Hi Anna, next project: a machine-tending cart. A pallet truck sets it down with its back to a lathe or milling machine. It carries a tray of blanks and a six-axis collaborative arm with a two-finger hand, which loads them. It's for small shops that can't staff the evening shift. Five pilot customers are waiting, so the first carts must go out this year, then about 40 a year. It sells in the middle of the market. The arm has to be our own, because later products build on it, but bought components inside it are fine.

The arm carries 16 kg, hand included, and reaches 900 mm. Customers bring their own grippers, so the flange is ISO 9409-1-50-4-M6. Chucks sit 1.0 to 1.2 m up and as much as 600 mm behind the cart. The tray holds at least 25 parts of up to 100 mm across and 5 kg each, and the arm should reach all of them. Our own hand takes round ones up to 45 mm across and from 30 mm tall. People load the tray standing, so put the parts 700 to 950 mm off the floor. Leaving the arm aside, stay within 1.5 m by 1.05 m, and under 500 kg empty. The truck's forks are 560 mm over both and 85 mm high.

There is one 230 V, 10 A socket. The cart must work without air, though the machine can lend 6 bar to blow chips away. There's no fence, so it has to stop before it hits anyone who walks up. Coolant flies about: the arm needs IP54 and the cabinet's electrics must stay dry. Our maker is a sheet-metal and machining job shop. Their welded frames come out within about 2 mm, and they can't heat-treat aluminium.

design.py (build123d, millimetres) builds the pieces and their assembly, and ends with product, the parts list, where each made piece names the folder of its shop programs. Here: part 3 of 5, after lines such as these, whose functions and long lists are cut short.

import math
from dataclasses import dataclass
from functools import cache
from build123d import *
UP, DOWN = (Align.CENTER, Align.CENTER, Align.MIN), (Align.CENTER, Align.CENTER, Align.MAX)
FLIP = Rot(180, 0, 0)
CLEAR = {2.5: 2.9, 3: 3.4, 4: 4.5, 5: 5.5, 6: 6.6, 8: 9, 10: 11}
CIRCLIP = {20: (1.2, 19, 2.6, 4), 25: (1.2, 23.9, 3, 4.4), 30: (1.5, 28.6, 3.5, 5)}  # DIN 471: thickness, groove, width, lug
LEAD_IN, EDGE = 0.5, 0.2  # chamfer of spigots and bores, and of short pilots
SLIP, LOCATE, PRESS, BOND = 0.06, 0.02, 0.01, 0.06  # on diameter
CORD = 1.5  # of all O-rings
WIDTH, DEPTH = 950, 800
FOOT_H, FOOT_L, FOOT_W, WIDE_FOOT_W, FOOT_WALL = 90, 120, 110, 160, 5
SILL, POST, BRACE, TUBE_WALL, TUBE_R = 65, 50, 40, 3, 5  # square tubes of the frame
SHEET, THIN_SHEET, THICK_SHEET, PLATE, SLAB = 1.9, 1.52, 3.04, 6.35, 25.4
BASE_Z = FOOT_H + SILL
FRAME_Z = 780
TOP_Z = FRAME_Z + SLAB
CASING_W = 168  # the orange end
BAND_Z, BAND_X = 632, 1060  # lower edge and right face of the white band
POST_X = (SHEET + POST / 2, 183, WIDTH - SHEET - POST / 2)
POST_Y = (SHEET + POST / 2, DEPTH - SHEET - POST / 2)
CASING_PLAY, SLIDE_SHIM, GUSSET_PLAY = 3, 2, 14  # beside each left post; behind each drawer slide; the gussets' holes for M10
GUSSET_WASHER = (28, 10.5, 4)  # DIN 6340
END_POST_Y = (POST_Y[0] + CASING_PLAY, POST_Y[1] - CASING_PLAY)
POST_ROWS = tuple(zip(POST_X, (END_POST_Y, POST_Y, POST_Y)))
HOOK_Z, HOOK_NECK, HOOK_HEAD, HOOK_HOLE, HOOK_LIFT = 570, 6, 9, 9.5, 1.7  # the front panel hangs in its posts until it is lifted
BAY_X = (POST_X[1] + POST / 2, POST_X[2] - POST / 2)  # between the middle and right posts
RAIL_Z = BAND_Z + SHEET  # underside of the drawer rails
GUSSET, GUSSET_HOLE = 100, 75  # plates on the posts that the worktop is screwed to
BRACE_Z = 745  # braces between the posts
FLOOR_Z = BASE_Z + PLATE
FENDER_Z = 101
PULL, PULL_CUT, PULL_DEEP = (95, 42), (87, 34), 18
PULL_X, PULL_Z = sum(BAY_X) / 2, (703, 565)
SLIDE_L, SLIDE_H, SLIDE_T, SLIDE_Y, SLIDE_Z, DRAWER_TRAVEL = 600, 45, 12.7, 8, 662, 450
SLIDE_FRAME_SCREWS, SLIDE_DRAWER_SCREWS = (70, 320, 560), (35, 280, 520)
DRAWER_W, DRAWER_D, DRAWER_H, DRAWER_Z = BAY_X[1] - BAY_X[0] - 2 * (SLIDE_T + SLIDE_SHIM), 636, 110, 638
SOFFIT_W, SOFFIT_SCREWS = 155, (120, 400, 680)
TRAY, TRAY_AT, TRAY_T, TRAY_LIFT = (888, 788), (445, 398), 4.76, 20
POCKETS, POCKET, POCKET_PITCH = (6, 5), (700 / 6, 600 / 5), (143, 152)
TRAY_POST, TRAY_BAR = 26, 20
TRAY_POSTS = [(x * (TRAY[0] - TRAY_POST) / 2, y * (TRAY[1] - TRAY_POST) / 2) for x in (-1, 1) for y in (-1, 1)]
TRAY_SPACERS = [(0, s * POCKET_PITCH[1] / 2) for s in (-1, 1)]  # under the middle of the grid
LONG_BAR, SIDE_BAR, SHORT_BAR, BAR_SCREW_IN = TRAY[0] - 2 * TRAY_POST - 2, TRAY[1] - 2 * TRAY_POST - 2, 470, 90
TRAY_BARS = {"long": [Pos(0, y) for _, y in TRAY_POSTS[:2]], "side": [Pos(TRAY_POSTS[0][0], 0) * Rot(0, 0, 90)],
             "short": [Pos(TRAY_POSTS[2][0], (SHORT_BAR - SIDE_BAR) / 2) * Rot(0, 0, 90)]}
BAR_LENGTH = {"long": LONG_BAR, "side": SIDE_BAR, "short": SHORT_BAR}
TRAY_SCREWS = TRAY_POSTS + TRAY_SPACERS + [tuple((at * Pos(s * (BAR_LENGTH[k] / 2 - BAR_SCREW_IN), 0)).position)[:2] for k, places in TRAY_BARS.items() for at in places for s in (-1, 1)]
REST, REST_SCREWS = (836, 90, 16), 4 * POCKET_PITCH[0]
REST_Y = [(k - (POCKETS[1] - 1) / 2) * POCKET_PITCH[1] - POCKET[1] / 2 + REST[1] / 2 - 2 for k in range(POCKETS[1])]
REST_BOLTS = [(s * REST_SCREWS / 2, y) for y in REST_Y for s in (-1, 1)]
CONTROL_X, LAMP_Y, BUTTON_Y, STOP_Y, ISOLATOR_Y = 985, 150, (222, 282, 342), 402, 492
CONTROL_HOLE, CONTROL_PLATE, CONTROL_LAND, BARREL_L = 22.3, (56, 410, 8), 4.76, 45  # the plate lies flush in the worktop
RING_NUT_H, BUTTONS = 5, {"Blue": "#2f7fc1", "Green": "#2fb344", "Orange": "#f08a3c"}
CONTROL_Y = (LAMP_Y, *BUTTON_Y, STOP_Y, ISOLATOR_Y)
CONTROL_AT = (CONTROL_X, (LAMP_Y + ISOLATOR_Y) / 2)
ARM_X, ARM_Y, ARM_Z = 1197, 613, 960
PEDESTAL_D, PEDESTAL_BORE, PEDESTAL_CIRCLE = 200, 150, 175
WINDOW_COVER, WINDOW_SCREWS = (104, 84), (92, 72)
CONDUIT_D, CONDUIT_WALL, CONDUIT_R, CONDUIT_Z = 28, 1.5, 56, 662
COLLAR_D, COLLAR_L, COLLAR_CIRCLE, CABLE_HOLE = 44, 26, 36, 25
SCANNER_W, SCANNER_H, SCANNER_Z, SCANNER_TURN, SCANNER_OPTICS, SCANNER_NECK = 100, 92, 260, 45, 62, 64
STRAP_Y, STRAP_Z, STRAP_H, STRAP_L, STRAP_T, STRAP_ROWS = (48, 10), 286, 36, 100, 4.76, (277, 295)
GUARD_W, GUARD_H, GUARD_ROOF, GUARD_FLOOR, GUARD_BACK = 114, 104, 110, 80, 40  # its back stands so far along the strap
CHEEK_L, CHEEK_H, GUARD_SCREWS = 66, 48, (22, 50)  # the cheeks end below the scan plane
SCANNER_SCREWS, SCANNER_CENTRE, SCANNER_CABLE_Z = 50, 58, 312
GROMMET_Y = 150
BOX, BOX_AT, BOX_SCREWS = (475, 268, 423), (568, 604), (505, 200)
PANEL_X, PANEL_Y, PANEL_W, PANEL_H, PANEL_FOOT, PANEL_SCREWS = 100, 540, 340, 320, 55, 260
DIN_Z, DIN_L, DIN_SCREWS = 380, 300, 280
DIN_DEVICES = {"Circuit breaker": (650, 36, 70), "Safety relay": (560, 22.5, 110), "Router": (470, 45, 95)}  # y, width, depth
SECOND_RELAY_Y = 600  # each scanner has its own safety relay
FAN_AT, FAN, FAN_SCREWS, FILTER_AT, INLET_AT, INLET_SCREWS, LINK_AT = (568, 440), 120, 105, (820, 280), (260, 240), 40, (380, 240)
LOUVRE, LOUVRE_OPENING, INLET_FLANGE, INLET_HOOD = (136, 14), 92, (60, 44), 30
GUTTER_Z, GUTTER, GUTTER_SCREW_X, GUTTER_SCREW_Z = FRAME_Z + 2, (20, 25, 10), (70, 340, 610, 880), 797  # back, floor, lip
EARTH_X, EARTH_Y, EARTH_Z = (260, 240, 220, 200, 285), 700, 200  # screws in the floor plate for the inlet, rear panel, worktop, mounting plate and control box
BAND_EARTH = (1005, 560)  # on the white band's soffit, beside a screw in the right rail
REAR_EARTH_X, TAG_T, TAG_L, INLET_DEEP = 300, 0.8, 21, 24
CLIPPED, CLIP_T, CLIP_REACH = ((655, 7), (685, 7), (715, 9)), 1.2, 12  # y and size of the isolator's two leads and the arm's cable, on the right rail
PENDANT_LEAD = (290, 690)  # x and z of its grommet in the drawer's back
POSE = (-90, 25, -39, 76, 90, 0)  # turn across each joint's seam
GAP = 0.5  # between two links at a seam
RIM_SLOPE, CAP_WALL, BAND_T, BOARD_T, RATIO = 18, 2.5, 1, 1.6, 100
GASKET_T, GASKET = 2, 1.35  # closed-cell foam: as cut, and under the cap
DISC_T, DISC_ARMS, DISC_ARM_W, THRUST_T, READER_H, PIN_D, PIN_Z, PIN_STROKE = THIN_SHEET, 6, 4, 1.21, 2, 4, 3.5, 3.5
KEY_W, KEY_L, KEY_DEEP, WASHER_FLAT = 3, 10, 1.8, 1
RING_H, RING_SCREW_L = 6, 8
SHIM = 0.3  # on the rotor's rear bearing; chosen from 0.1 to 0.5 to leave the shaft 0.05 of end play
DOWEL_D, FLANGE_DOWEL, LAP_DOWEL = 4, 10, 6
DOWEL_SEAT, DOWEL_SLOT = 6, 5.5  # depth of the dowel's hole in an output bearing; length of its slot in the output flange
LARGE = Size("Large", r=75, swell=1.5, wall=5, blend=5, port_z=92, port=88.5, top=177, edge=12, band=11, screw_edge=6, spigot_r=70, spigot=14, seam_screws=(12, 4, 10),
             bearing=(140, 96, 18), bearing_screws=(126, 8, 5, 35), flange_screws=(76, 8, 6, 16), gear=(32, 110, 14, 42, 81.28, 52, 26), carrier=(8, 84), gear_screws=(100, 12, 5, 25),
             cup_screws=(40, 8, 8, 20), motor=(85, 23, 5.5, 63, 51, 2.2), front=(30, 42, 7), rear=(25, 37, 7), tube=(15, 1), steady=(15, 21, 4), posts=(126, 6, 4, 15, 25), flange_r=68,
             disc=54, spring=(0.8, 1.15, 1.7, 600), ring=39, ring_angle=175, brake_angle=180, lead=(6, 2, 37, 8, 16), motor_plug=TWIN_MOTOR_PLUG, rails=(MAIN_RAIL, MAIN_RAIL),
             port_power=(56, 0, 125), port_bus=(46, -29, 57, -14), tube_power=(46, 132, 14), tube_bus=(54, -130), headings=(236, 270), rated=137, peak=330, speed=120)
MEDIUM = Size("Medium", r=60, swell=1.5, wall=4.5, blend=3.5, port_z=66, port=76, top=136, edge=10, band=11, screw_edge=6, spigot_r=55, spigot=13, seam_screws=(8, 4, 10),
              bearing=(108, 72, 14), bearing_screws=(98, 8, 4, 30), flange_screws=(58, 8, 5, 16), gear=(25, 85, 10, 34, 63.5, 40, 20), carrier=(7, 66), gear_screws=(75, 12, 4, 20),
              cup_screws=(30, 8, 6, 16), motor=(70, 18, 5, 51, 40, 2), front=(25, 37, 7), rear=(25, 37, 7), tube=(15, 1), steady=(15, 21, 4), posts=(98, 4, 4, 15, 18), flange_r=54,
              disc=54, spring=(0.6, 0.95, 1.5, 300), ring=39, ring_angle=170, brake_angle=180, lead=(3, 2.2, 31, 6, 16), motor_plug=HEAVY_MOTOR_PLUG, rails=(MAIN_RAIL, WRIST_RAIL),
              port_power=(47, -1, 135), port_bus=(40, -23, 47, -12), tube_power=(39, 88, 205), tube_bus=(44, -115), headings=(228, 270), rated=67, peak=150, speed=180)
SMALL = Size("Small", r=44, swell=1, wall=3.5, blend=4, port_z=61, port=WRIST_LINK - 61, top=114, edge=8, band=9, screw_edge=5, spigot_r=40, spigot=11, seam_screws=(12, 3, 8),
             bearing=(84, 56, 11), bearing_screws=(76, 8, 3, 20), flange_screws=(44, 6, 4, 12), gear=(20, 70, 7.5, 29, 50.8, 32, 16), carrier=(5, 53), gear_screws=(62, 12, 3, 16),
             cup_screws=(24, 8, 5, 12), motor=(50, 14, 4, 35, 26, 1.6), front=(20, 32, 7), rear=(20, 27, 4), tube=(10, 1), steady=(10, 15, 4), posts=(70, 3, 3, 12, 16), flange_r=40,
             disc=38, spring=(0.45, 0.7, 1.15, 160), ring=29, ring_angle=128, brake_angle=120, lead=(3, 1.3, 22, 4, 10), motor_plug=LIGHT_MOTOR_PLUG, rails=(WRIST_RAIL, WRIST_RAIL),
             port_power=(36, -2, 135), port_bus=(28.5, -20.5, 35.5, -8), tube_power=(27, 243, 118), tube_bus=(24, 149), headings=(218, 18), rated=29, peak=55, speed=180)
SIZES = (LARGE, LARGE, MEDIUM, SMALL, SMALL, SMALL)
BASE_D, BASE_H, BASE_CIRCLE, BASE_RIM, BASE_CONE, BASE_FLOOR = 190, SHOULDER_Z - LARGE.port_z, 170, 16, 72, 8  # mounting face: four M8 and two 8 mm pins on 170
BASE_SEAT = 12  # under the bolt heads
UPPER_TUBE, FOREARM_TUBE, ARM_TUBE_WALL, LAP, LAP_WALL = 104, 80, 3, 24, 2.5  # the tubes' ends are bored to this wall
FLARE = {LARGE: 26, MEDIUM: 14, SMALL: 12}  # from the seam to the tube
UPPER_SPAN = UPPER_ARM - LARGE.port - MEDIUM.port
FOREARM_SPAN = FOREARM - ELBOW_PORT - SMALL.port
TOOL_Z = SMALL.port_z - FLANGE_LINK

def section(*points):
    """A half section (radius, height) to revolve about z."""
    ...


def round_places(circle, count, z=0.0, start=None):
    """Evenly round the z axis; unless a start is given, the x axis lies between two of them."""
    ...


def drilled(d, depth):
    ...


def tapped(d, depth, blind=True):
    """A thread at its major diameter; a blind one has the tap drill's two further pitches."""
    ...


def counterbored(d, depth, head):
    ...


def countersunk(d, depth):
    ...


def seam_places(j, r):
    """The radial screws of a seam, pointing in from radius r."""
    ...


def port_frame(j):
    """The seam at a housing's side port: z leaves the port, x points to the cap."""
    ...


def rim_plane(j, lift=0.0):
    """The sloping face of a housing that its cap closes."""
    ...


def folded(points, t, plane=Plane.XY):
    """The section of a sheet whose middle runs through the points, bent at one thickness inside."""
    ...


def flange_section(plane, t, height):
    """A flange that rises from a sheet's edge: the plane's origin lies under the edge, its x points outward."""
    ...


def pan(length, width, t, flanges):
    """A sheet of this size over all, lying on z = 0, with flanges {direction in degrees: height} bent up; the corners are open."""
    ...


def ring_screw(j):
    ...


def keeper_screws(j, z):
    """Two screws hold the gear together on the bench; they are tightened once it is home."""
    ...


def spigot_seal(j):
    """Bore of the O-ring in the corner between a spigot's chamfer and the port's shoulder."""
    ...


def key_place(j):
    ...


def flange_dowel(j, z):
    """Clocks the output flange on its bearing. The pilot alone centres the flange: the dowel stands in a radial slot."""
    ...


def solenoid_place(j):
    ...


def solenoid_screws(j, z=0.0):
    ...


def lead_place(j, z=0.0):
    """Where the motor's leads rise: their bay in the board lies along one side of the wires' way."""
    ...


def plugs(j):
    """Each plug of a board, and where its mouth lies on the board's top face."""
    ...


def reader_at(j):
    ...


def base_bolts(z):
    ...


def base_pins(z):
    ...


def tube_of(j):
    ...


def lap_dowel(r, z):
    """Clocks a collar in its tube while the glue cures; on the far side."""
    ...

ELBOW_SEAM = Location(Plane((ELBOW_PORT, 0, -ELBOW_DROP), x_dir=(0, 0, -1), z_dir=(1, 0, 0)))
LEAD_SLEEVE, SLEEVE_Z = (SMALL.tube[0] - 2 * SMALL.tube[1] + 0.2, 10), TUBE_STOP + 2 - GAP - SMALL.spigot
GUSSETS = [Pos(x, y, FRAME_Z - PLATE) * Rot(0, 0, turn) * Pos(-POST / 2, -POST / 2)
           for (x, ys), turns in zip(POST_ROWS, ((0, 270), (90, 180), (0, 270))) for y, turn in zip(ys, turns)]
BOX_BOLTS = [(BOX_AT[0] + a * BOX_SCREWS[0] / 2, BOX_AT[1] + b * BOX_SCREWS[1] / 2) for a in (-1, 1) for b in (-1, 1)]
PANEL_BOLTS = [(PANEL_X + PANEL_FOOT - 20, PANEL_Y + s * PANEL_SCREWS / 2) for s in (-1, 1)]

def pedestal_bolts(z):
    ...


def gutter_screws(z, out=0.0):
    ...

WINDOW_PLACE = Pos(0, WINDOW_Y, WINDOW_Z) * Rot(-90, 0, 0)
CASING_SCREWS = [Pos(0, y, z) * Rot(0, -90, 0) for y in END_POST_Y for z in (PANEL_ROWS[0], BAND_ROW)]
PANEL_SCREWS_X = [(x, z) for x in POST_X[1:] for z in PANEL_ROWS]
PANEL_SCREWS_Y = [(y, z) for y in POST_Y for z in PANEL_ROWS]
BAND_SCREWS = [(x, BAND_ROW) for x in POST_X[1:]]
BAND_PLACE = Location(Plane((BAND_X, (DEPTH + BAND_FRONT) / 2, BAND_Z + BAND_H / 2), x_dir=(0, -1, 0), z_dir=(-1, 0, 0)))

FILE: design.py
@cache
def make_drawer_front():
    """Its right end stands out beyond the drawer, so it is thicker than the panels."""
    with BuildPart() as front:
        with BuildSketch():
            with Locations((CASING_W + 1, BAND_Z)):
                Rectangle(BAND_X - CASING_W - 1, FRAME_Z - 2 - BAND_Z, align=(Align.MIN, Align.MIN))
            with Locations((PULL_X, PULL_Z[0])):
                Rectangle(*PULL_CUT, mode=Mode.SUBTRACT)
        extrude(amount=THICK_SHEET)
    return front.part


DRAWER_PLACE = Pos(PULL_X, SHEET + DRAWER_D / 2, DRAWER_Z)
PENDANT_HOLE = Pos(PENDANT_LEAD[0], SHEET + DRAWER_D, PENDANT_LEAD[1]) * Rot(90, 0, 0)


def drawer_screws(side, inset):
    return [Pos(PULL_X + side * (DRAWER_W / 2 - inset), SLIDE_Y + y, SLIDE_Z) * Rot(0, -side * 90, 0) for y in SLIDE_DRAWER_SCREWS]


@cache
def make_drawer():
    into = DRAWER_PLACE.inverse()
    with BuildPart() as drawer:
        pan(DRAWER_W, DRAWER_D, THIN_SHEET, dict.fromkeys((0, 180, 90, 270), DRAWER_H))
        with Locations(*[into * at for side in (-1, 1) for at in drawer_screws(side, THIN_SHEET)]):
            drilled(CLEAR[4], THIN_SHEET)
        with Locations(into * Pos(PULL_X, SHEET, PULL_Z[0])):
            Box(PULL[0], 10, PULL[1], mode=Mode.SUBTRACT)
        with Locations(into * PENDANT_HOLE * Pos(0, 0, THIN_SHEET)):
            drilled(CABLE_HOLE, THIN_SHEET)
    return drawer.part


@cache
def make_pull(sheet):
    """Its flange lies on the panel at z = 0; two barbs catch behind the sheet."""
    w, h = PULL_CUT[0] - 0.4, PULL_CUT[1] - 0.4
    with BuildPart() as pull:
        with BuildSketch():
            RectangleRounded(*PULL, 2)
        extrude(amount=1.5)
        Box(w, h, PULL_DEEP, align=DOWN)
        with BuildSketch(Plane.YZ):
            for s in (-1, 1):
                Polygon((s * h / 2, -sheet - 0.2), (s * (h / 2 + 1), -sheet - 0.2), (s * h / 2, -sheet - 5), align=None)
        extrude(amount=12, both=True)
        with Locations((0, 0, 1.5)):
            Box(w - 2.4, h - 2.4, PULL_DEEP, align=DOWN, mode=Mode.SUBTRACT)
    return pull.part


def slide_place(side):
    """x runs back along the slide from its front end, z from the frame toward the drawer."""
    return Location(Plane((BAY_X[side > 0] - side * SLIDE_SHIM, SLIDE_Y, SLIDE_Z), x_dir=(0, 1, 0), z_dir=(-side, 0, 0)))


@cache
def make_slide_channel():
    along = (Align.MIN, Align.CENTER, Align.MIN)
    with BuildPart() as channel:
        Box(SLIDE_L, SLIDE_H, 11, align=along)
        with Locations((1, 0, 1.2)):
            Box(SLIDE_L - 2, SLIDE_H - 2.4, 8.6, align=along, mode=Mode.SUBTRACT)  # ball race, shut at both ends
        with Locations((0, 0, 1.2)):
            Box(SLIDE_L, 30.4, 10, align=along, mode=Mode.SUBTRACT)
        with Locations(*[(x, 0, 1.2) for x in SLIDE_FRAME_SCREWS]):
            drilled(CLEAR[4], 1.2)
    return channel.part


def runner_threads():
    return [(4, [Pos(x, 0, SLIDE_T) for x in SLIDE_DRAWER_SCREWS], SLIDE_T - 4)]


@cache
def make_slide_runner():
    along = (Align.MIN, Align.CENTER, Align.MIN)
    with BuildPart() as runner:
        with Locations((0, 0, 4)):
            Box(SLIDE_L - 1, 30, SLIDE_T - 4, align=along)
        with Locations((DRAWER_TRAVEL + 1, 0, 4)):
            Box(SLIDE_L - 2 - DRAWER_TRAVEL, SLIDE_H - 2.6, 5.7, align=along)  # the ball cage
        with Locations(*[(x, 0, SLIDE_T) for x in SLIDE_FRAME_SCREWS]):
            drilled(10, SLIDE_T)
        for d, places, depth in runner_threads():
            with Locations(*places):
                drilled(d, depth)
    return runner.part


# ---------------------------------------------------------------- tray
@cache
def make_tray():
    with BuildPart() as tray:
        with BuildSketch():
            RectangleRounded(*TRAY, 10)
            with GridLocations(*POCKET_PITCH, *POCKETS):
                RectangleRounded(*POCKET, 4, mode=Mode.SUBTRACT)
        extrude(amount=TRAY_T)
        with Locations(*[(x, y, TRAY_T) for x, y in TRAY_SCREWS]):
            countersunk(5, TRAY_T)
    return tray.part


@cache
def make_tray_post():
    with BuildPart() as post:
        revolve(section((CLEAR[5] / 2, 0), (TRAY_POST / 2 - LEAD_IN, 0), (TRAY_POST / 2, LEAD_IN), (TRAY_POST / 2, TRAY_LIFT - LEAD_IN), (TRAY_POST / 2 - LEAD_IN, TRAY_LIFT), (CLEAR[5] / 2, TRAY_LIFT)), Axis.Z)
    return post.part


@cache
def make_tray_bar(kind):
    with BuildPart() as bar:
        Box(BAR_LENGTH[kind], TRAY_BAR, TRAY_LIFT, align=UP)
        with Locations(*[(s * (BAR_LENGTH[kind] / 2 - BAR_SCREW_IN), 0, TRAY_LIFT) for s in (-1, 1)]):
            drilled(CLEAR[5], TRAY_LIFT)
    return bar.part


@cache
def make_blank_rest():
    """Lifts the blanks of one row into the fingers' reach; coolant drains off it."""
    with BuildPart() as rest:
        Box(*REST, align=UP)
        with Locations(*[(s * REST_SCREWS / 2, 0, REST[2]) for s in (-1, 1)]):
            countersunk(5, REST[2])
    return rest.part


# ---------------------------------------------------------------- controls: the worktop's face is z = 0
def barrel(foot=0.0):
    return [(0, -BARREL_L), (10, -BARREL_L), (10, -14), (11, -14), (11, foot)]


@cache
def make_button_body():
    with BuildPart() as body:
        revolve(section(*barrel(), (14.75, 0), (14.75, 7), (13, 9), (11.4, 9), (11.4, 2), (0, 2)), Axis.Z)
    return body.part


@cache
def make_button_cap():
    with BuildPart() as cap:
        with Locations((0, 0, 5)):
            Cylinder(11.3, 6, align=UP)
        fillet(cap.edges().sort_by(Axis.Z)[-1], 1)
    return cap.part


@cache
def make_lamp_body():
    with BuildPart() as body:
        revolve(section(*barrel(), (27, 0), (27, 12), (0, 12)), Axis.Z)
    return body.part


@cache
def make_lamp_dome():
    with BuildPart() as dome:
        with Locations((0, 0, 12)):
            Cylinder(26.5, 28, align=UP)
        fillet(dome.edges().sort_by(Axis.Z)[-1], 24)
    return dome.part


@cache
def make_stop_body():
    with BuildPart() as body:
        revolve(section(*barrel(1), (14.75, 1), (14.75, 18), (13, 20), (9.1, 20), (9.1, 8), (0, 8)), Axis.Z)
    return body.part


@cache
def make_stop_head():
    with BuildPart() as head:
        with Locations((0, 0, 26)):
            Cylinder(20, 12, align=UP)
            fillet(head.edges().sort_by(Axis.Z)[-1], 7)
            Cylinder(9, 13, align=DOWN)
    return head.part


@cache
def make_isolator_plate():
    with BuildPart() as plate:
        with BuildSketch():
            RectangleRounded(58, 58, 5)
        extrude(amount=6)
        Cylinder(11, 22, align=DOWN)
        with Locations((0, 0, 6)):
            drilled(8.1, 20)
    return plate.part


@cache
def make_isolator_knob():
    with BuildPart() as knob:
        with Locations((0, 0, 6)):
            Cylinder(4, 19, align=DOWN)
            Cylinder(21, 16, align=UP)
            with BuildSketch(Plane.XY.offset(22)):
                SlotOverall(41, 16, rotation=25)
        extrude(amount=28)
        fillet(knob.edges().group_by(Axis.Z)[-1], 2)
    return knob.part


@cache
def make_isolator_block():
    with BuildPart() as block:
        with Locations((0, 0, -14)):
            Cylinder(23, 36, align=DOWN)
            drilled(22, 8)
    return block.part


# ---------------------------------------------------------------- scanner: it looks along -y from the guard's back, and the strap lies on its -x cheek
STRAP_BEND = (WIDTH + STRAP_T / 2, STRAP_Y[1])
SCANNER_PLACE = Pos(*STRAP_BEND, SCANNER_Z - THICK_SHEET) * Rot(0, 0, SCANNER_TURN) * Pos((GUARD_W + STRAP_T) / 2, -GUARD_BACK)
SCANNER_CORNERS = (Pos(), Pos(WIDTH, POST_Y[0] + END_POST_Y[1]) * Rot(0, 0, 180))  # the second scanner hangs on the left rear post and takes in the other two faces
GUARD_BOLTS = [Pos(-GUARD_W / 2, -y, STRAP_Z - SCANNER_Z + THICK_SHEET) * Rot(0, -90, 0) for y in GUARD_SCREWS]
SCANNER_BOLTS = [Pos(s * SCANNER_SCREWS / 2, -SCANNER_CENTRE, 0) * FLIP for s in (-1, 1)]
SCANNER_EXIT = Pos(0, 0, SCANNER_CABLE_Z - SCANNER_Z + THICK_SHEET)


@cache
def make_strap():
    end = Vector(*STRAP_BEND) + Vector(0, -STRAP_L).rotate(Axis.Z, SCANNER_TURN)
    with BuildPart() as strap:
        extrude(folded(((STRAP_BEND[0], STRAP_Y[0]), STRAP_BEND, (end.X, end.Y)), STRAP_T, Plane.XY.offset(STRAP_Z)), amount=STRAP_H / 2, both=True)
        with Locations(*[Pos(WIDTH + STRAP_T, POST_Y[0], z) * Rot(0, 90, 0) for z in STRAP_ROWS], *[SCANNER_PLACE * at * Pos(0, 0, STRAP_T) for at in GUARD_BOLTS]):
            drilled(CLEAR[5], STRAP_T)
    return strap.part


@cache
def make_guard():
    """A back with floor, roof and two cheeks bent forward; either cheek takes the strap."""
    t, m, half = THICK_SHEET, THICK_SHEET / 2, GUARD_W / 2 - 2 * THICK_SHEET
    with BuildPart() as guard:
        extrude(folded(((-GUARD_FLOOR, m), (-m, m), (-m, GUARD_H - m), (-GUARD_ROOF, GUARD_H - m)), t, Plane.YZ), amount=half, both=True)
        fillet(guard.edges().filter_by(Axis.Z).filter_by(lambda e: e.center().Y < -GUARD_FLOOR + 1 and e.length < 2 * t), 12)
        for s in (-1, 1):
            extrude(flange_section(Plane((s * half, 0, 3 * t), x_dir=(s, 0, 0), z_dir=(0, 0, -s)), t, CHEEK_L), amount=CHEEK_H - 3 * t, dir=(0, 0, 1))
        fillet(guard.edges().filter_by(Axis.X).filter_by(lambda e: abs(e.center().Y + CHEEK_L) < 0.01), 6)
        with Locations(*GUARD_BOLTS, *[Pos(GUARD_W - t, 0) * at for at in GUARD_BOLTS]):
            tapped(5, t, blind=False)
        with Locations(*SCANNER_BOLTS):
            drilled(CLEAR[5], t)
        with Locations(SCANNER_EXIT * Rot(-90, 0, 0)):
            drilled(12, t)
    return guard.part


def scanner_threads():
    return [(5, [Pos(0, 0, THICK_SHEET) * at for at in SCANNER_BOLTS], 8)]


@cache
def make_scanner():
    with BuildPart() as scanner:
        with BuildSketch(Plane.XY.offset(THICK_SHEET)) as plan:
            with Locations((0, -SCANNER_CENTRE)):
                Rectangle(SCANNER_W, SCANNER_W)
            chamfer(plan.vertices().group_by(Axis.Y)[0], 20)
        extrude(amount=50)
        chamfer(scanner.edges().group_by(Axis.Z)[-1], 4)
        with Locations((0, SCANNER_W / 2 - SCANNER_CENTRE, THICK_SHEET)):
            Box(SCANNER_NECK, 18, SCANNER_H, align=(Align.CENTER, Align.MAX, Align.MIN))
        with Locations((0, -SCANNER_OPTICS, THICK_SHEET + 50)):
            Cone(33, 41, SCANNER_H - 56, align=UP)  # the optics' window
        with Locations((0, -SCANNER_OPTICS, THICK_SHEET + SCANNER_H)):
            Cylinder(42, 6, align=DOWN)
        for d, places, depth in scanner_threads():
            with Locations(*places):
                drilled(d, depth)
    return scanner.part


@cache
def make_grommet(hole, bore, sheet=SHEET):
    r, lip = hole / 2, min(hole / 8, 1)
    with BuildPart() as grommet:
        revolve(section((bore / 2, -0.9), (r, -0.9), (r + lip, -0.4), (r + lip, 0), (r, 0), (r, sheet), (r + 1.5 * lip, sheet), (r + 1.5 * lip, sheet + 2 * lip), (bore / 2, sheet + 2 * lip)), Axis.Z)
    return grommet.part


# ---------------------------------------------------------------- electrics inside the cabinet
BOX_EARTH = Pos(-BOX[0] / 2, EARTH_Y - BOX_AT[1], EARTH_Z - FLOOR_Z) * Rot(0, -90, 0)  # its earth terminal


@cache
def make_control_box():
    w, d, h = BOX
    with BuildPart() as box:
        Box(w, d, h, align=UP)
        fillet(box.edges().filter_by(Axis.Y).group_by(Axis.Z)[-1], 12)
        with Locations((0, -d / 2 + 25, h / 2)):
            Box(w + 2, 2, h + 2, mode=Mode.SUBTRACT)  # the door's seam
            Box(w - 8, 2, h - 8)
        Box(BOX_SCREWS[0] + 24, BOX_SCREWS[1] + 24, 3, align=UP)
        with Locations((0, 0, 3)):
            with GridLocations(*BOX_SCREWS, 2, 2):
                drilled(CLEAR[5], 3)
        with Locations(BOX_EARTH):
            drilled(5, 8)
    return box.part


@cache
def make_mounting_plate():
    m = SHEET / 2
    with BuildPart() as plate:
        extrude(folded(((PANEL_FOOT, m), (m, m), (m, PANEL_H)), SHEET, Plane.XZ), amount=PANEL_W / 2, both=True)
        with Locations(*[(x - PANEL_X, y - PANEL_Y, SHEET) for x, y in PANEL_BOLTS]):
            drilled(CLEAR[5], SHEET)
        with Locations(*[Pos(SHEET, s * DIN_SCREWS / 2, DIN_Z - FLOOR_Z) * Rot(0, 90, 0) for s in (-1, 1)]):
            drilled(CLEAR[4], SHEET)
        with Locations(Pos(SHEET, EARTH_Y - 10 - PANEL_Y, EARTH_Z - FLOOR_Z) * Rot(0, 90, 0)):
            drilled(CLEAR[5], SHEET)
    return plate.part


def din_place(y):
    """On the rail's seat: x is down, y along the rail, z leaves the plate."""
    return Pos(PANEL_X + SHEET, y, DIN_Z) * Rot(0, 90, 0)


@cache
def make_din_rail():
    """EN 60715, 35 x 7.5."""
    with BuildPart() as rail:
        with BuildSketch(Plane.XZ):
            Polygon((0, 0), (13.5, 0), (13.5, 6.5), (17.5, 6.5), (17.5, 7.5), (12.5, 7.5), (12.5, 1), (0, 1), align=None)
            mirror(about=Plane.YZ)
        extrude(amount=DIN_L / 2, both=True)
        with Locations(*[(0, s * DIN_SCREWS / 2, 1) for s in (-1, 1)]):
            drilled(CLEAR[4], 1)
    return rail.part


@cache
def make_din_device(width, depth):
    with BuildPart() as device:
        with BuildSketch(Plane.XZ):
            Polygon((0, 7.5), (17.5, 7.5), (17.5, 6.5), (16.5, 6.5), (16.5, 4), (45, 4), (45, depth - 20), (22.5, depth - 20), (22.5, depth), (0, depth), align=None)
            mirror(about=Plane.YZ)
        extrude(amount=width / 2, both=True)
    return device.part


def fan_threads():
    return [(4, GridLocations(FAN_SCREWS, FAN_SCREWS, 2, 2).locations, 10)]


@cache
def make_fan():
    """Hangs behind its seat at z = 0; the blades are drawn standing."""
    with BuildPart() as fan:
        with BuildSketch():
            RectangleRounded(FAN, FAN, 6)
            Circle(FAN / 2 - 3, mode=Mode.SUBTRACT)
            Circle(22)
        extrude(amount=-25)
        with BuildSketch():
            Rectangle(FAN - 4, 5)
            Rectangle(5, FAN - 4)
        extrude(amount=-3)
        with Locations(*[at * Rot(35, 0, 0) for at in round_places(74, 7, -14)]):
            Box(34, 26, 1.5)
        for d, places, depth in fan_threads():
            with Locations(*places):
                drilled(d, depth)
    return fan.part


@cache
def make_filter():
    with BuildPart() as frame:
        with BuildSketch():
            RectangleRounded(FAN, FAN, 6)
        extrude(amount=-12)
        with Locations((0, 0, -12)):
            with GridLocations(0, 12, 1, 8):
                Box(92, 9, 4, mode=Mode.SUBTRACT)  # the mat shows between the bars
        Box(92, 92, 4, mode=Mode.SUBTRACT)
        for d, places, depth in fan_threads():
            with Locations(*places):
                drilled(d, depth)
    return frame.part


@cache
def make_louvre():
    """Stands on the panel at z = 0, and y points down; its mat and foam seal aren't drawn."""
    size, height = LOUVRE
    with BuildPart() as louvre:
        with BuildSketch():
            RectangleRounded(size, size, 8)
            Rectangle(LOUVRE_OPENING, LOUVRE_OPENING, mode=Mode.SUBTRACT)
        extrude(amount=height)
        with BuildSketch(Plane.YZ):
            with GridLocations(11, 0, 8, 1):
                Polygon((-7, 2), (-5, 2), (7, height), (5, height), align=None)
        extrude(amount=LOUVRE_OPENING / 2, both=True)
        with Locations((0, 0, height)), GridLocations(FAN_SCREWS, FAN_SCREWS, 2, 2):
            counterbored(4, height, height - 2)
    return louvre.part

@cache
def make_inlet():
    """y points down; a hood stands over the plug."""
    width, height = INLET_FLANGE
    with BuildPart() as inlet:
        with BuildSketch():
            RectangleRounded(width, height, 4)
        extrude(amount=3 + INLET_HOOD)
        with BuildSketch(Plane.XY.offset(3)):
            with Locations((0, 4)):
                RectangleRounded(width - 4, height + 4, 2)
        extrude(amount=INLET_HOOD, mode=Mode.SUBTRACT)
        with BuildSketch():
            RectangleRounded(27, 31.5, 2)
        extrude(amount=-INLET_DEEP - GASKET)
        with Locations((0, 0, 3)):
            with GridLocations(INLET_SCREWS, 0, 2, 1):
                drilled(CLEAR[3], 3)
            with Locations((0, -5)):
                Box(24, 16, 18, align=DOWN, mode=Mode.SUBTRACT)
            with Locations((0, 10)):
                Box(24, 8, 1, mode=Mode.SUBTRACT)  # the fuse drawer
        with Locations((-7, -3, -15), (7, -3, -15), (0, -7, -15)):
            Box(2, 4, 14, align=UP)
    return inlet.part


def inlet_cutout():
    RectangleRounded(27.5, 32, 2, mode=Mode.SUBTRACT)  # IEC 60320 C14 with a fuse drawer
    with GridLocations(INLET_SCREWS, 0, 2, 1):
        Circle(CLEAR[3] / 2, mode=Mode.SUBTRACT)


@cache
def make_inlet_gasket():
    """Drawn as cut."""
    with BuildPart() as gasket:
        with BuildSketch():
            RectangleRounded(*INLET_FLANGE, 4)
            inlet_cutout()
        extrude(amount=GASKET_T)
    return gasket.part


@cache
def make_round_socket(d, length):
    """A sealed round socket whose thread points to -z."""
    with BuildPart() as socket:
        with BuildSketch():
            RegularPolygon(d / 2 + 2, 6, major_radius=False)
        extrude(amount=4)
        Cylinder(d / 2, length, align=DOWN)
        Cylinder(0.4 * d, d, align=UP)
    return socket.part


ARM_PLUG_L = 50


@cache
def make_arm_plug():
    """Pushed over the nose of the arm's socket and locked by its ring; wired in place."""
    with BuildPart() as plug:
        revolve(section((0, 20), (8, 20), (8, 4), (13, 4), (13, 20), (11, 22), (11, ARM_PLUG_L - 10), (7, ARM_PLUG_L), (0, ARM_PLUG_L)), Axis.Z)
    return plug.part


@cache
def make_earth_tag():
    with BuildPart() as tag:
        with BuildSketch():
            Circle(5)
            Rectangle(4, 12, align=(Align.CENTER, Align.MIN))
            Circle(2.65, mode=Mode.SUBTRACT)
        extrude(amount=TAG_T)
        with Locations((0, TAG_L - 5, 0)):
            Box(5, 10, 5, align=UP)
    return tag.part


PENDANT_AT = (PULL_X - 140, 330, DRAWER_Z + THIN_SHEET)


@cache
def make_pendant():
    with BuildPart() as pendant:
        with BuildSketch():
            RectangleRounded(300, 231, 25)
        extrude(amount=45)
        fillet(pendant.edges().group_by(Axis.Z)[-1], 8)
        with Locations((0, -15, 45)):
            Box(250, 160, 3, mode=Mode.SUBTRACT)  # the 12 inch screen
        with Locations((60, 90, 45)):
            Cylinder(15, 14, align=UP)  # its stop button
    return pendant.part


# ---------------------------------------------------------------- where everything stands, in the order in which it goes together
PLACES, BODIES, JOINS, ORDER, JOINTS, COUPLES, DRIVES, CABLES = {}, {"cabinet": []}, [], [], [], [], [], []
AXES = ("base", "shoulder", "elbow", "wrist 1", "wrist 2", "wrist 3")
LINKS = ("cabinet", "turret", "upper arm", "forearm", "first wrist link", "second wrist link", "tool")
HOUSED_IN, OUTPUT_ON = [LINKS[k] for k in (1, 2, 2, 3, 4, 5)], [LINKS[k] for k in (0, 1, 3, 4, 5, 6)]
BALL_BEARING = {(10, 15, 4): 6700, (15, 21, 4): 6702, (20, 27, 4): 6704, (20, 32, 7): 6804, (25, 37, 7): 6805, (30, 42, 7): 6806}
ROTOR_BEARINGS = {size for j in SIZES for size in (j.front, j.rear)}  # both rings are pressed, so these have the wider clearance C3
X, Y, Z = Vector(1, 0, 0), Vector(0, 1, 0), Vector(0, 0, 1)

# Each joint has the frame of its housing and that of its output, both at its seam.
ARM_FOOT = Pos(ARM_X, ARM_Y, ARM_Z)
TURNS = [Rot(0, 0, angle) for angle in POSE]
OUTPUT = [ARM_FOOT * Pos(0, 0, BASE_H)]
HOUSING = [OUTPUT[0] * TURNS[0]]
OUTPUT.append(HOUSING[0] * port_frame(LARGE))
HOUSING.append(OUTPUT[1] * TURNS[1])
UPPER_ARM_ENDS = [HOUSING[1] * port_frame(LARGE), HOUSING[1] * port_frame(LARGE) * Pos(0, 0, UPPER_SPAN) * FLIP]
HOUSING.append(UPPER_ARM_ENDS[1] * port_frame(MEDIUM).inverse())
OUTPUT.append(HOUSING[2] * TURNS[2])
FOREARM_ENDS = [OUTPUT[2] * ELBOW_SEAM, OUTPUT[2] * ELBOW_SEAM * Pos(0, 0, FOREARM_SPAN) * FLIP]
for turn in TURNS[3:]:
    HOUSING.append((OUTPUT[-1] if len(HOUSING) > 3 else FOREARM_ENDS[1]) * port_frame(SMALL).inverse())
    OUTPUT.append(HOUSING[-1] * turn)
TOOL = OUTPUT[5] * Pos(0, 0, TOOL_Z)


def point(frame, x=0.0, y=0.0, z=0.0):
    return (frame * Pos(x, y, z)).position


def way(frame, x=0.0, y=0.0, z=1.0):
    return (point(frame, x, y, z) - frame.position).normalized()


def place(piece, body, *frames):
    """Notes where copies of a piece stand and what they move with; gives their names."""
    taken = PLACES.setdefault(piece, [])
    names = [f"{piece}-{len(taken) + k + 1}" for k in range(len(frames))]
    taken.extend(frames)
    BODIES.setdefault(body, []).extend(names)
    return names


def join(kind, first, second):
    JOINS.extend([a, b, kind] for a in first for b in second)


def put(names, coming_from=Z, travel=40):
    return {"put": names, "from": coming_from, "travel": travel}


def group(name, steps):
    """Builds these steps aside."""
    ORDER.append({"group": name, "steps": steps})
    return [f"@{name}"]


def screws(kind, d, length, body, frames, side=None, sunk=0):
    """One step for each direction that the screws point in; side is how they get there, if not in line, and sunk how deep their heads lie."""
    steps = {}
    for name, frame in zip(place(f"{kind} screw M{d}x{length}", body, *frames), frames):
        step = {"put": [], "path": [way(frame) * (length + 50), side]} if side else put([], way(frame), length + sunk + 2)
        steps.setdefault(tuple(round(v, 3) + 0 for v in way(frame)), step)["put"].append(name)
    return list(steps.values())


def within(frame, frames):
    return [frame * at for at in frames]


def bolted(d, length, grip, frames):
    """Button screws through this much sheet, with lock nuts behind it."""
    return [*screws("Button", d, length, "cabinet", frames), put(place(f"Lock nut M{d}", "cabinet", *[at * Pos(0, 0, -grip) * FLIP for at in frames]), -way(frames[0]), length)]


def earthed(*frames):
    """Ring terminals on bare, masked spots, each under a screw of its own."""
    return [put(place("Earth tag", "cabinet", *frames), way(frames[0])), *screws("Button", 5, 6, "cabinet", [at * Pos(0, 0, TAG_T) for at in frames])]


def earthed_sheet(at):
    return [put(place("Earth tag", "cabinet", at), way(at)), *bolted(5, 10, TAG_T + SHEET, [at * Pos(0, 0, TAG_T)])]


def build_frame():
    """One MIG weldment, powder coated afterwards."""
    low, upright = FOOT_H + SILL / 2, lambda x, y, face: Location(Plane((x, y, 0), x_dir=Z, z_dir=face))
    long_sills = place("Long sill", "cabinet", Pos(WIDTH / 2, SILL / 2, low), Pos(WIDTH / 2, DEPTH - SILL / 2, low) * Rot(0, 0, 180))
    short_sills = place("Short sill", "cabinet", Pos(SILL / 2, DEPTH / 2, low) * Rot(0, 0, 270), Pos(WIDTH - SILL / 2, DEPTH / 2, low) * Rot(0, 0, 90))
    joist = place("Joist", "cabinet", Pos(WIDTH / 2, DEPTH / 2, low) * Rot(0, 0, 90))
    steps = [put(long_sills[:1]), put(short_sills, Y), put(joist, Y), put(long_sills[1:], Y)]
    join("weld", long_sills, short_sills + joist)
    for sill, x in zip(short_sills, (FOOT_L / 2, WIDTH - FOOT_L / 2)):
        feet = place("Foot", "cabinet", *[Pos(x, y, FOOT_H / 2) for y in (FOOT_W / 2, DEPTH - FOOT_W / 2)]) + place("Wide foot", "cabinet", Pos(x, DEPTH / 2, FOOT_H / 2))
        join("weld", [sill], feet)
        JOINS.extend([a, b, "weld"] for a, b in zip(long_sills, feet))
        steps.append(put(feet, -Z))
    fenders, floor = place("Fender", "cabinet", Pos(0, 0, FENDER_Z), Pos(WIDTH, DEPTH, FENDER_Z) * Rot(0, 0, 180)), place("Floor plate", "cabinet", Pos(0, 0, BASE_Z))
    join("weld", fenders[:1], [long_sills[0], short_sills[1]])
    join("weld", fenders[1:], [long_sills[1], short_sills[0]])
    join("weld", floor, long_sills + short_sills)
    faces = ((-X, Y), (-X, Y), (-Y, X))
    posts = [place("Scanner post" if face == (Y if x == POST_X[0] else -Y) else "Post", "cabinet", upright(x, y, face))[0] for (x, ys), pair in zip(POST_ROWS, faces) for y, face in zip(ys, pair)]
    gussets = place("Gusset", "cabinet", *GUSSETS)
    JOINS.extend([post, other, "weld"] for k, post in enumerate(posts) for other in (long_sills[k % 2], gussets[k]))
    rails = [place(name, "cabinet", Pos(x, DEPTH / 2, RAIL_Z + POST / 2) * Rot(0, 0, 90))[0] for name, x in (("Left rail", POST_X[1]), ("Right rail", POST_X[2]))]
    braces = place("End brace", "cabinet", Pos(POST_X[0], DEPTH / 2, BRACE_Z) * Rot(0, 0, 90)) + place("Rear brace", "cabinet", Pos(PULL_X, POST_Y[1], BRACE_Z))
    for member, ends in zip(braces + rails, (posts[:2], posts[3::2], posts[2:4], posts[4:])):
        join("weld", [member], ends)
    ORDER.append(put(group("frame", steps + [put(fenders[:1], X - Y), put(fenders[1:], Y - X), put(floor), put(posts), put(rails + braces, Z, 160), put(gussets)])))


def build_top():
    slab, plate = place("Worktop", "cabinet", Pos(0, 0, FRAME_Z)), place("Control plate", "cabinet", Pos(*CONTROL_AT, TOP_Z - CONTROL_LAND))
    join("weld", slab, plate)  # ground flush
    worktop = group("worktop", [put(slab), put(plate), *earthed(Pos(EARTH_X[2], EARTH_Y, FRAME_Z) * Rot(0, 180, 0))])
    ORDER.append(put(worktop))
    for gussets, side in ((GUSSETS[:4], -X * 200), (GUSSETS[4:], X * 400)):
        seats = [at * Pos(GUSSET_HOLE, GUSSET_HOLE) * FLIP for at in gussets]
        ORDER.extend([{"put": place("Wide washer M10", "cabinet", *seats), "path": [-Z * 75, side]}, *screws("Cap", 10, 25, "cabinet", [at * Pos(0, 0, GUSSET_WASHER[2]) for at in seats], side)])
    lamp, *buttons, stop, isolator = [Pos(CONTROL_X, y, TOP_Z) for y in CONTROL_Y]
    ORDER.extend([put(place("Stop legend disc", "cabinet", stop)), put(place("Lamp body", "cabinet", lamp) + place("Lamp dome", "cabinet", lamp), Z, 60),
                  put(place("Stop button body", "cabinet", stop) + place("Stop button head", "cabinet", stop), Z, 60),
                  put(place("Isolator plate", "cabinet", isolator) + place("Isolator knob", "cabinet", isolator), Z, 60)])
    for colour, at in zip(BUTTONS, buttons):
        ORDER.append(put(place(f"{colour} button body", "cabinet", at) + place(f"{colour} button cap", "cabinet", at), Z, 60))
    ORDER.extend([put(place("Ring nut M22", "cabinet", *[Pos(CONTROL_X, y, TOP_Z - CONTROL_LAND - RING_NUT_H) for y in CONTROL_Y]), -Z, 50),
                  put(place("Isolator switch block", "cabinet", isolator), -Z)])

    # the conduit is TIG welded into its collars and comes with the white band
    upper, lower = Pos(ARM_X, ARM_Y, FRAME_Z), Pos(BAND_X, ARM_Y, CONDUIT_Z) * Rot(0, -90, 0)
    conduit, collars = place("Conduit", "cabinet", Pos(ARM_X, ARM_Y, CONDUIT_Z)), place("Conduit collar", "cabinet", upper, lower)
    join("weld", conduit, collars)
    conduit = group("conduit", [put(conduit), put(collars[:1]), put(collars[1:], -X)])
    band = group("band", [put(place("Side band", "cabinet", BAND_PLACE)), put(place("Grommet 25", "cabinet", lower), -X, 10), put(conduit, X),
                          *earthed_sheet(Pos(*BAND_EARTH, RAIL_Z) * Rot(0, 0, 90)),
                          *screws("Cap", 4, 12, "cabinet", within(lower, round_places(COLLAR_CIRCLE, 2, SHEET)))])
    ORDER.extend([{"put": band, "path": [-Z * 60, X * 200]}, *screws("Button", 5, 8, "cabinet", [Pos(POST_X[2], y, BAND_Z) * FLIP for y in SOFFIT_SCREWS]),
                  *screws("Cap", 4, 35, "cabinet", within(upper, round_places(COLLAR_CIRCLE, 2, SLAB)))])

    pedestal, pins = place("Pedestal", "cabinet", Pos(ARM_X, ARM_Y, TOP_Z)), place("Dowel 8x20", "cabinet", *within(ARM_FOOT, base_pins(-14)))
    join("press", pedestal, pins)
    ORDER.extend([put(pedestal), *screws("Countersunk", 10, 45, "cabinet", within(upper, pedestal_bolts(0))), put(pins)])

    tray = Pos(*TRAY_AT, TOP_Z)
    spacers = place("Tray post", "cabinet", *[tray * Pos(*at) for at in TRAY_POSTS]) + place("Tray spacer", "cabinet", *[tray * Pos(*at) for at in TRAY_SPACERS])
    spacers += [name for kind, places in TRAY_BARS.items() for name in place(f"{kind.capitalize()} tray bar", "cabinet", *within(tray, places))]
    ORDER.extend([put(place("Blank rest", "cabinet", *[tray * Pos(0, y) for y in REST_Y])), *screws("Countersunk", 5, 25, "cabinet", [tray * Pos(x, y, REST[2]) for x, y in REST_BOLTS]),
                  put(spacers), put(place("Tray", "cabinet", tray * Pos(0, 0, TRAY_LIFT))),
                  *screws("Countersunk", 5, 35, "cabinet", [tray * Pos(x, y, TRAY_LIFT + TRAY_T) for x, y in TRAY_SCREWS])])


def build_electrics():
    rail, devices = place("DIN rail", "cabinet", din_place(PANEL_Y)), [place(name, "cabinet", din_place(y))[0] for name, (y, _, _) in DIN_DEVICES.items()]
    devices += place("Safety relay", "cabinet", din_place(SECOND_RELAY_Y))
    join("snap", rail, devices)
    plate = group("switchgear", [put(place("Mounting plate", "cabinet", Pos(PANEL_X, PANEL_Y, FLOOR_Z))), put(rail, X),
                                 *bolted(4, 10, 1 + SHEET, [din_place(PANEL_Y) * Pos(0, s * DIN_SCREWS / 2, 1) for s in (-1, 1)]), put(devices, X),
                                 *earthed_sheet(on_side(EARTH_Y - 10, EARTH_Z, PANEL_X + SHEET))])
    clips = [Pos(POST_X[2], y + CLIP_REACH, RAIL_Z + POST) for y, _ in CLIPPED]
    ORDER.extend([put(plate, -X, 260), *screws("Button", 5, 8, "cabinet", [Pos(x, y, FLOOR_Z + SHEET) for x, y in PANEL_BOLTS]),
                  *earthed(*[Pos(x, EARTH_Y, FLOOR_Z) for x in EARTH_X]), put([place(f"P-clip {d}", "cabinet", at)[0] for (_, d), at in zip(CLIPPED, clips)]),
                  *screws("Button", 4, 8, "cabinet", [at * Pos(0, 0, 2 * CLIP_T) for at in clips]),
                  put(place("Control box", "cabinet", Pos(*BOX_AT, FLOOR_Z)), Y, 360), *screws("Button", 5, 8, "cabinet", [Pos(x, y, FLOOR_Z + 3) for x, y in BOX_BOLTS]),
                  *earthed(Pos(*BOX_AT, FLOOR_Z) * BOX_EARTH), *earthed(Pos(POST_X[2], BAND_EARTH[1], RAIL_Z + POST) * Rot(0, 0, -90))])


def on_front(x, z, y=0.0):
    return Pos(x, y, z) * Rot(90, 0, 0)


def on_rear(x, z, y=DEPTH):
    return Pos(x, y, z) * Rot(-90, 0, 0)


def on_side(y, z, x=WIDTH):
    return Pos(x, y, z) * Rot(0, 90, 0)


def build_drawer():
    channels, runners = [], []
    for side in (-1, 1):
        at = slide_place(side)
        channels += place("Slide channel", "cabinet", at)
        runners += place("Slide runner", "drawer", at)
        shims = place("Slide shim", "cabinet", *[at * Pos(x, 0, -SLIDE_SHIM) for x in SLIDE_FRAME_SCREWS])  # peeled until the drawer runs freely
        ORDER.extend([put(shims, way(at)), put([channels[-1], runners[-1]], way(at)), *screws("Button", 4, 10, "cabinet", [at * Pos(x, 0, 1.2) for x in SLIDE_FRAME_SCREWS], Z * 150)])
    drawer, front = place("Drawer", "drawer", DRAWER_PLACE), place("Drawer front", "drawer", on_front(0, 0, SHEET))
    pull, pendant = place("Drawer pull", "drawer", on_front(PULL_X, PULL_Z[0], SHEET - THICK_SHEET)), place("Teach pendant", "drawer", Pos(*PENDANT_AT))
    join("weld", drawer, front)  # spot welds through the drawer's front flange
    join("snap", front, pull)
    join("rests", drawer, pendant)
    ORDER.extend([put(group("drawer", [put(drawer), put(front, -Y), put(pull, -Y), put(place("Grommet 25", "drawer", PENDANT_HOLE), -Y, 10)]), -Y, 660),
                  *screws("Button", 4, 8, "drawer", [at for side in (-1, 1) for at in drawer_screws(side, THIN_SHEET)], Z * 150), put(pendant, Z, 150)])
    JOINTS.append({"name": "drawer", "type": "slide", "on": "cabinet", "moves": "drawer", "at": (PULL_X, SLIDE_Y, SLIDE_Z), "axis": -Y, "range": [0, DRAWER_TRAVEL]})
    return [{"joint": "drawer", "at": at, "between": [runners[0], channels[0]]} for at in (0, DRAWER_TRAVEL)]


def build_panels():
    fan_holes = GridLocations(FAN_SCREWS, FAN_SCREWS, 2, 2).locations
    rear = [put(place("Rear panel", "cabinet", on_front(0, 0, DEPTH)))]
    for name, at in (("Fan", FAN_AT), ("Air filter", FILTER_AT)):
        rear += [put(place(name, "cabinet", on_rear(*at, DEPTH - SHEET)), -Y), put(place("Louvre", "cabinet", on_rear(*at)), Y),
                 *screws("Button", 4, 12, "cabinet", within(on_rear(*at, DEPTH + 2), fan_holes), sunk=LOUVRE[1])]
    inlet = on_rear(*INLET_AT, DEPTH + GASKET)
    rear += [put(place("Inlet gasket", "cabinet", on_rear(*INLET_AT)), Y), put(place("Mains inlet", "cabinet", inlet), Y),
             *bolted(3, 12, 3 + GASKET + SHEET, [inlet * Pos(s * INLET_SCREWS / 2, 0, 3) for s in (-1, 1)]),
             *earthed_sheet(on_front(REAR_EARTH_X, EARTH_Z, DEPTH - SHEET) * Rot(0, 0, 90)),
             put(place("Machine socket", "cabinet", on_rear(*LINK_AT)), Y), put(place("Ring nut M16", "cabinet", on_rear(*LINK_AT, DEPTH - SHEET - RING_NUT_H)), -Y)]
    front, pull = place("Front panel", "cabinet", on_front(0, 0, SHEET)), place("Panel pull", "cabinet", on_front(PULL_X, PULL_Z[1]))
    hooks = place("Panel hook", "cabinet", *[on_rear(x, HOOK_Z, SHEET) for x in POST_X[1:]])
    join("snap", front, pull)
    join("weld", front, hooks)
    front = group("front panel", [put(front), put(hooks, Y)])
    ORDER.extend([put(place("Casing", "cabinet", Pos()), -X, 180), *screws("Button", 5, 8, "cabinet", CASING_SCREWS),
                  put(group("rear panel", rear), Y), put(place("Rear band", "cabinet", on_front(0, 0, DEPTH)), Y),
                  *screws("Button", 5, 8, "cabinet", [on_rear(*at) for at in PANEL_SCREWS_X + BAND_SCREWS]),
                  put(place("Gutter", "cabinet", Pos(0, 0, GUTTER_Z)), Y), *screws("Button", 5, 10, "cabinet", gutter_screws(0, THIN_SHEET)),
                  put(place("Side panel", "cabinet", Location(Plane((WIDTH - SHEET, 0, 0), x_dir=Y, z_dir=X))), X), *screws("Button", 5, 8, "cabinet", [on_side(*at) for at in PANEL_SCREWS_Y]),
                  *[put(place("Grommet 12", "cabinet", corner * on_side(GROMMET_Y, SCANNER_CABLE_Z, WIDTH - SHEET)), way(corner, 1, 0, 0), 10) for corner in SCANNER_CORNERS],
                  {"put": front, "path": [Z * HOOK_LIFT, -Y * 40]}, *screws("Button", 5, 8, "cabinet", [on_front(*at) for at in PANEL_SCREWS_X]), put(pull, -Y)])
    for corner in SCANNER_CORNERS:
        seat = corner * SCANNER_PLACE
        out = way(seat, 0, -1, 0)
        ORDER.extend([put(place("Scanner strap", "cabinet", corner), way(corner, 1, 0, 0)),
                      *screws("Button", 5, 12, "cabinet", [corner * on_side(POST_Y[0], z, WIDTH + STRAP_T) for z in STRAP_ROWS]),
                      put(place("Scanner guard", "cabinet", seat), out), *screws("Button", 5, 8, "cabinet", [seat * at * Pos(0, 0, STRAP_T) for at in GUARD_BOLTS]),
                      put(place("Safety scanner", "cabinet", seat), out, 130), *screws("Button", 5, 10, "cabinet", within(seat, SCANNER_BOLTS))])


def build_joint(k):
    """One joint, built on the bench from its housing outward and left open for the wiring; gives its group."""
    j, axis, at, out, case, output = SIZES[k], AXES[k], HOUSING[k], OUTPUT[k], HOUSED_IN[k], OUTPUT_ON[k]
    rotor, pin, star, back, deep = f"{axis} rotor", f"{axis} brake pin", f"{axis} brake disc", way(at), j.top

    def fit(piece, body, *places):
        return place(f"{j.name} {piece}", body, *within(out if body == output else at, places or [Pos()]))

    def ball_bearing(size, z, outside=case, inside=rotor):
        return [place(f"Bearing {BALL_BEARING[size]} {ring} ring", body, at * Pos(0, 0, z))[0] for ring, body in (("outer", outside), ("inner", inside))]

    def on_shaft(piece, z):
        return place(piece, rotor, at * Pos(0, 0, z))

    # motor and input shaft; the front bearing goes in from the gear's side, where its seat is bored with the gear's
    housing, stator = fit("housing", case), fit("stator", case)
    shaft, magnets, rear_flange = fit("rotor shaft", rotor), fit("rotor", rotor), fit("rear flange", case)
    front_bearing, rear_bearing = ball_bearing(j.front, j.front_z), ball_bearing(j.rear, j.rear_z)
    steady = ball_bearing(j.steady, j.shaft_top - j.steady[2], rotor, output)  # its seals also keep the gear's grease off the board
    join("glue", housing, stator)
    join("glue", shaft, magnets)
    join("glue", shaft, steady[:1])  # with retaining compound; the cable tube slides in its inner ring, so nothing pushes it along
    join("press", shaft, front_bearing[1:] + rear_bearing[1:])  # the rotor bearings' light fits only keep their rings from creeping: shoulders and the shim hold them
    join("press", housing, front_bearing[:1])
    join("press", rear_flange, rear_bearing[:1])
    spindle = group(f"{axis} spindle", [put(shaft), put(magnets, back, 60)])
    end_shield = group(f"{axis} rear flange", [put(rear_flange), put(rear_bearing, back)])
    circle, count, post = j.posts[:3]
    steps = [put(housing), put(front_bearing, -back, deep), put(stator, back, deep), put(spindle, back, deep), put(end_shield, back, deep),
             put(place(f"Lead grommet {j.lead_hole}", case, at * lead_place(j, j.pilot_z)), back, deep),
             put(place(f"Standoff M{post}x{j.posts[3]} long stud", case, *within(at, round_places(circle, count, j.plate_z))), back, deep),
             put(on_shaft(f"Shim {j.rear[0]}", j.shim_z), back, deep), put(on_shaft(f"Circlip {j.rear[0]}", j.shim_z + SHIM), back, deep)]

    # the gear is built on the bench, cup into circular spline; then it goes over the wave generator, which is turned by hand as it enters
    key, generator, spline, cup = place("Parallel key", rotor, at * key_place(j)), fit("wave generator", rotor), fit("circular spline", case), fit("flexspline", output)
    bolt = j.bearing_screws[2]
    outer_race, inner_race = fit("output bearing outer ring", case), fit("output bearing inner ring", output)
    gear = group(f"{axis} gear", [put(outer_race + inner_race), put(cup, back),
                                  *screws("Cap", *j.cup_screws[2:], output, within(out, round_places(*j.cup_screws[:2], j.cup_z + j.cup_screws[2] + 1))),
                                  put(fit("gear carrier", case), back, deep), *screws("Cap", bolt, 4 * bolt, case, within(at, keeper_screws(j, bolt + 0.3))),
                                  put(spline, back), *screws("Cap", *j.gear_screws[2:], case, within(at, round_places(*j.gear_screws[:2], j.web_z)))])
    flange, tube = fit("output flange", output), fit("cable tube", output)
    dowel = place(f"Dowel {DOWEL_D}x{FLANGE_DOWEL}", output, out * flange_dowel(j, DOWEL_SEAT - 2 - FLANGE_DOWEL))
    join("glue", flange, tube)
    join("glue", inner_race, dowel)  # with retaining compound
    flange_side = group(f"{axis} output flange", [put(flange), put(tube, back), put(place(f"O-ring {j.tube[0] + 4}", output, out * Pos(0, 0, -2.6)), back, deep)])
    from_front = lambda frame, ring_of, z: [frame * each * FLIP for each in round_places(*ring_of[:2], z)]
    steps += [{"put": key, "path": [way(at, 1, 0, 0) * KEY_W, -back * deep]}, put(generator, -back, deep), put(on_shaft(f"Circlip {j.front[0]}", j.hub_z - CIRCLIP[j.front[0]][0]), -back, deep),
              put(gear, -back, deep), *screws("Cap", *j.bearing_screws[2:], case, from_front(at, j.bearing_screws, bolt + 0.3)),
              put(dowel, -back), put(flange_side, -back, deep), *screws("Cap", *j.flange_screws[2:], output, from_front(out, j.flange_screws, j.flange_screws[2] + 0.5 - GAP - j.spigot)),
              put(steady, back, deep)]

    if axis == AXES[-1]:
        sleeve = place("Lead sleeve", output, out * Pos(0, 0, SLEEVE_Z))
        join("press", tube, sleeve)
        steps.append(put(sleeve, -back))

    # brake: spring, washer, disc and washer between two circlips
    spring, disc = fit("brake spring", rotor, Pos(0, 0, j.plate_z)), place(f"Brake disc {j.disc}", star, at * Pos(0, 0, j.disc_z))
    lower, upper = (on_shaft(f"Thrust washer {j.rear[0]}", z) for z in (j.washer_z, j.disc_z + DISC_T))
    solenoid, plunger = place("Brake solenoid", case, at * solenoid_place(j)), place("Brake pin", pin, at * solenoid_place(j) * Pos(0, 0, PIN_Z) * Rot(0, -90, 0))
    steps += [put(names, back, deep) for names in (spring, lower, disc, upper, on_shaft(f"Circlip {j.rear[0]}", j.clip_z))]

    # encoders and board
    motor_ring, hub = fit("motor encoder ring", rotor, Pos(0, 0, j.clamp_z)), at * Pos(0, 0, j.ring_z) * Rot(0, 0, j.ring_angle)  # the set screw looks out between the plugs
    output_ring = place(f"{j.name} output encoder ring", output, hub)
    board = fit("drive board", case, Pos(0, 0, j.board_z))
    readers = place("Encoder reader", case, at * Pos(*reader_at(j), j.board_z) * FLIP, at * Pos(*reader_at(j), j.face_z))
    headers = [place(plug.name, case, at * Pos(0, 0, j.face_z) * mouth)[0] for plug, mouth in plugs(j).values()]
    join("glue", shaft, motor_ring)
    join("solder", board, readers + headers)
    electronics = group(f"{axis} board", [put(board), put(readers[:1], -back), put(readers[1:] + headers, back)])
    steps += [put(motor_ring, back, deep), put(solenoid + plunger, back, deep), *screws("Cap", 2.5, 5, case, within(at, solenoid_screws(j, 2.2))), put(electronics, back, deep),
              put(place(f"Standoff M{post}x{j.posts[4]}", case, *within(at, round_places(circle, count, j.face_z))), back, deep), put(output_ring, back, deep),
              put(place("Nylon-tipped set screw", output, hub * ring_screw(j) * Pos(0, 0, RING_SCREW_L - (j.ring - j.tube[0] + LOCATE) / 2)), way(hub * ring_screw(j)), RING_SCREW_L + 5)]

    # the controller's zero has the elbow straight; the elbow's links meet beyond 160 degrees
    limit, angle = (160, POSE[k] + 180) if axis == "elbow" else (360, POSE[k])
    hinge = {"type": "hinge", "at": at.position, "axis": back}
    JOINTS.extend([{"name": axis, "on": LINKS[k], "moves": LINKS[k + 1], "range": [-limit - angle, limit - angle], **hinge}, {"name": rotor, "on": case, "moves": rotor, **hinge},
                   {"name": star, "on": rotor, "moves": star, "holds_by": lower + disc, **hinge},
                   {"name": pin, "type": "slide", "on": case, "moves": pin, "at": point(at * solenoid_place(j), z=PIN_Z), "axis": way(at * solenoid_place(j), -1, 0, 0),
                    "range": [0, PIN_STROKE], "holds_by": solenoid + plunger}])
    COUPLES.append({"follows": rotor, "drive": axis, "ratio": RATIO if case == LINKS[k + 1] else -RATIO, "between": generator + cup, "unit": True})
    DRIVES.append({"joint": axis, "by": stator + magnets, "rated": j.rated, "peak": j.peak, "speed": j.speed, "brake": True})
    return group(f"{axis} joint", steps)


def close_cap(j, at, case):
    """Once the leads from the next joints are threaded and plugged in."""
    circle, count, post = j.posts[:3]
    fit = lambda piece, frame: put(place(f"{j.name} {piece}", case, at * frame), way(at), j.r)
    ORDER.extend([fit("cable plate", Pos(0, 0, j.guard_z)), fit("cap gasket", Location(rim_plane(j))), fit("cap", Pos()),
                  *screws("Sealing", post, 2 * post + 2, case, within(at, round_places(circle, count, j.guard_z + THIN_SHEET + 2)), sunk=j.top - j.guard_z)])


def close_seam(j, seam, body, names, coming_from):
    """Plugs two links together on an O-ring, screws the seam all round and stretches the band over the screws.
    The port, with its two rings in place, is there already (coming_from = 1) or comes to the spigot (-1)."""
    rings = place(f"O-ring {spigot_seal(j)}", body, seam * Pos(0, 0, 0.4 * CORD - GAP - j.spigot)) + place(f"{j.name} slide ring", body, seam)
    fitting = put(rings, way(seam), 20)
    if coming_from > 0:
        ORDER.append(fitting)
    else:
        names = group(f"{rings[1]} port", [put(names), fitting])
    ORDER.extend([put(names, way(seam) * coming_from, 30), *screws("Countersunk", *j.seam_screws[1:], body, within(seam, seam_places(j, j.r - BAND_T))),
                  {"put": place(f"{j.name} seam band", body, seam), "in_place": "opened"}])


def build_link(name, body, ends, sizes):
    """A tube bonded onto two collars, each clocked by a dowel."""
    tube = place(name, body, ends[0] * Pos(0, 0, FLARE[sizes[0]]))
    collars = [place(f"{j.name} collar", body, end)[0] for j, end in zip(sizes, ends)]
    join("glue", tube, collars)
    steps = [put(tube)]
    for j, end, collar in zip(sizes, ends, collars):
        at = end * lap_dowel(tube_of(j) / 2, FLARE[j] + LAP / 2)
        dowel = place(f"Dowel {DOWEL_D}x{LAP_DOWEL}", body, at * FLIP)
        join("press", [collar], dowel)
        steps += [put([collar], -way(end)), put(dowel, way(at), 10)]
    return group(body, steps)


def build_arm():
    socket, plug = place("Arm socket", "cabinet", ARM_FOOT * FLIP), place("Arm plug", "cabinet", ARM_FOOT * FLIP)
    window = Pos(ARM_X, ARM_Y, TOP_Z) * WINDOW_PLACE
    ORDER.extend([put(group("arm base", [put(place("Arm base", "cabinet", ARM_FOOT)), put(socket, -Z)])), *screws("Cap", 8, 30, "cabinet", within(ARM_FOOT, base_bolts(BASE_SEAT))),
                  {"put": plug, "path": [-Z * ARM_PLUG_L, Y * PEDESTAL_D]}, put(place("Pedestal cover", "cabinet", window), Y),
                  *screws("Button", 4, 8, "cabinet", within(window * Pos(0, 0, SHEET), GridLocations(*WINDOW_SCREWS, 2, 2).locations))])
    close_seam(LARGE, OUTPUT[0], LINKS[0], build_joint(0), 1)
    close_seam(LARGE, OUTPUT[1], LINKS[1], build_joint(1), 1)
    close_seam(LARGE, UPPER_ARM_ENDS[0], LINKS[2], build_link("Upper arm tube", LINKS[2], UPPER_ARM_ENDS, (LARGE, MEDIUM)), 1)
    close_seam(MEDIUM, UPPER_ARM_ENDS[1], LINKS[2], build_joint(2), -1)
    close_seam(MEDIUM, OUTPUT[2], LINKS[3], place("Elbow", LINKS[3], OUTPUT[2]), -1)
    close_seam(SMALL, FOREARM_ENDS[0], LINKS[3], build_link("Forearm tube", LINKS[3], FOREARM_ENDS, (SMALL, SMALL)), 1)
    close_seam(SMALL, FOREARM_ENDS[1], LINKS[3], build_joint(3), -1)
    close_seam(SMALL, OUTPUT[3], LINKS[4], build_joint(4), -1)
    close_seam(SMALL, OUTPUT[4], LINKS[5], build_joint(5), -1)
    close_seam(SMALL, OUTPUT[5], "tool", group("tool end", build_tool_flange() + build_hand()), -1)
    for j, at, case in zip(SIZES, HOUSING, HOUSED_IN):
        close_cap(j, at, case)
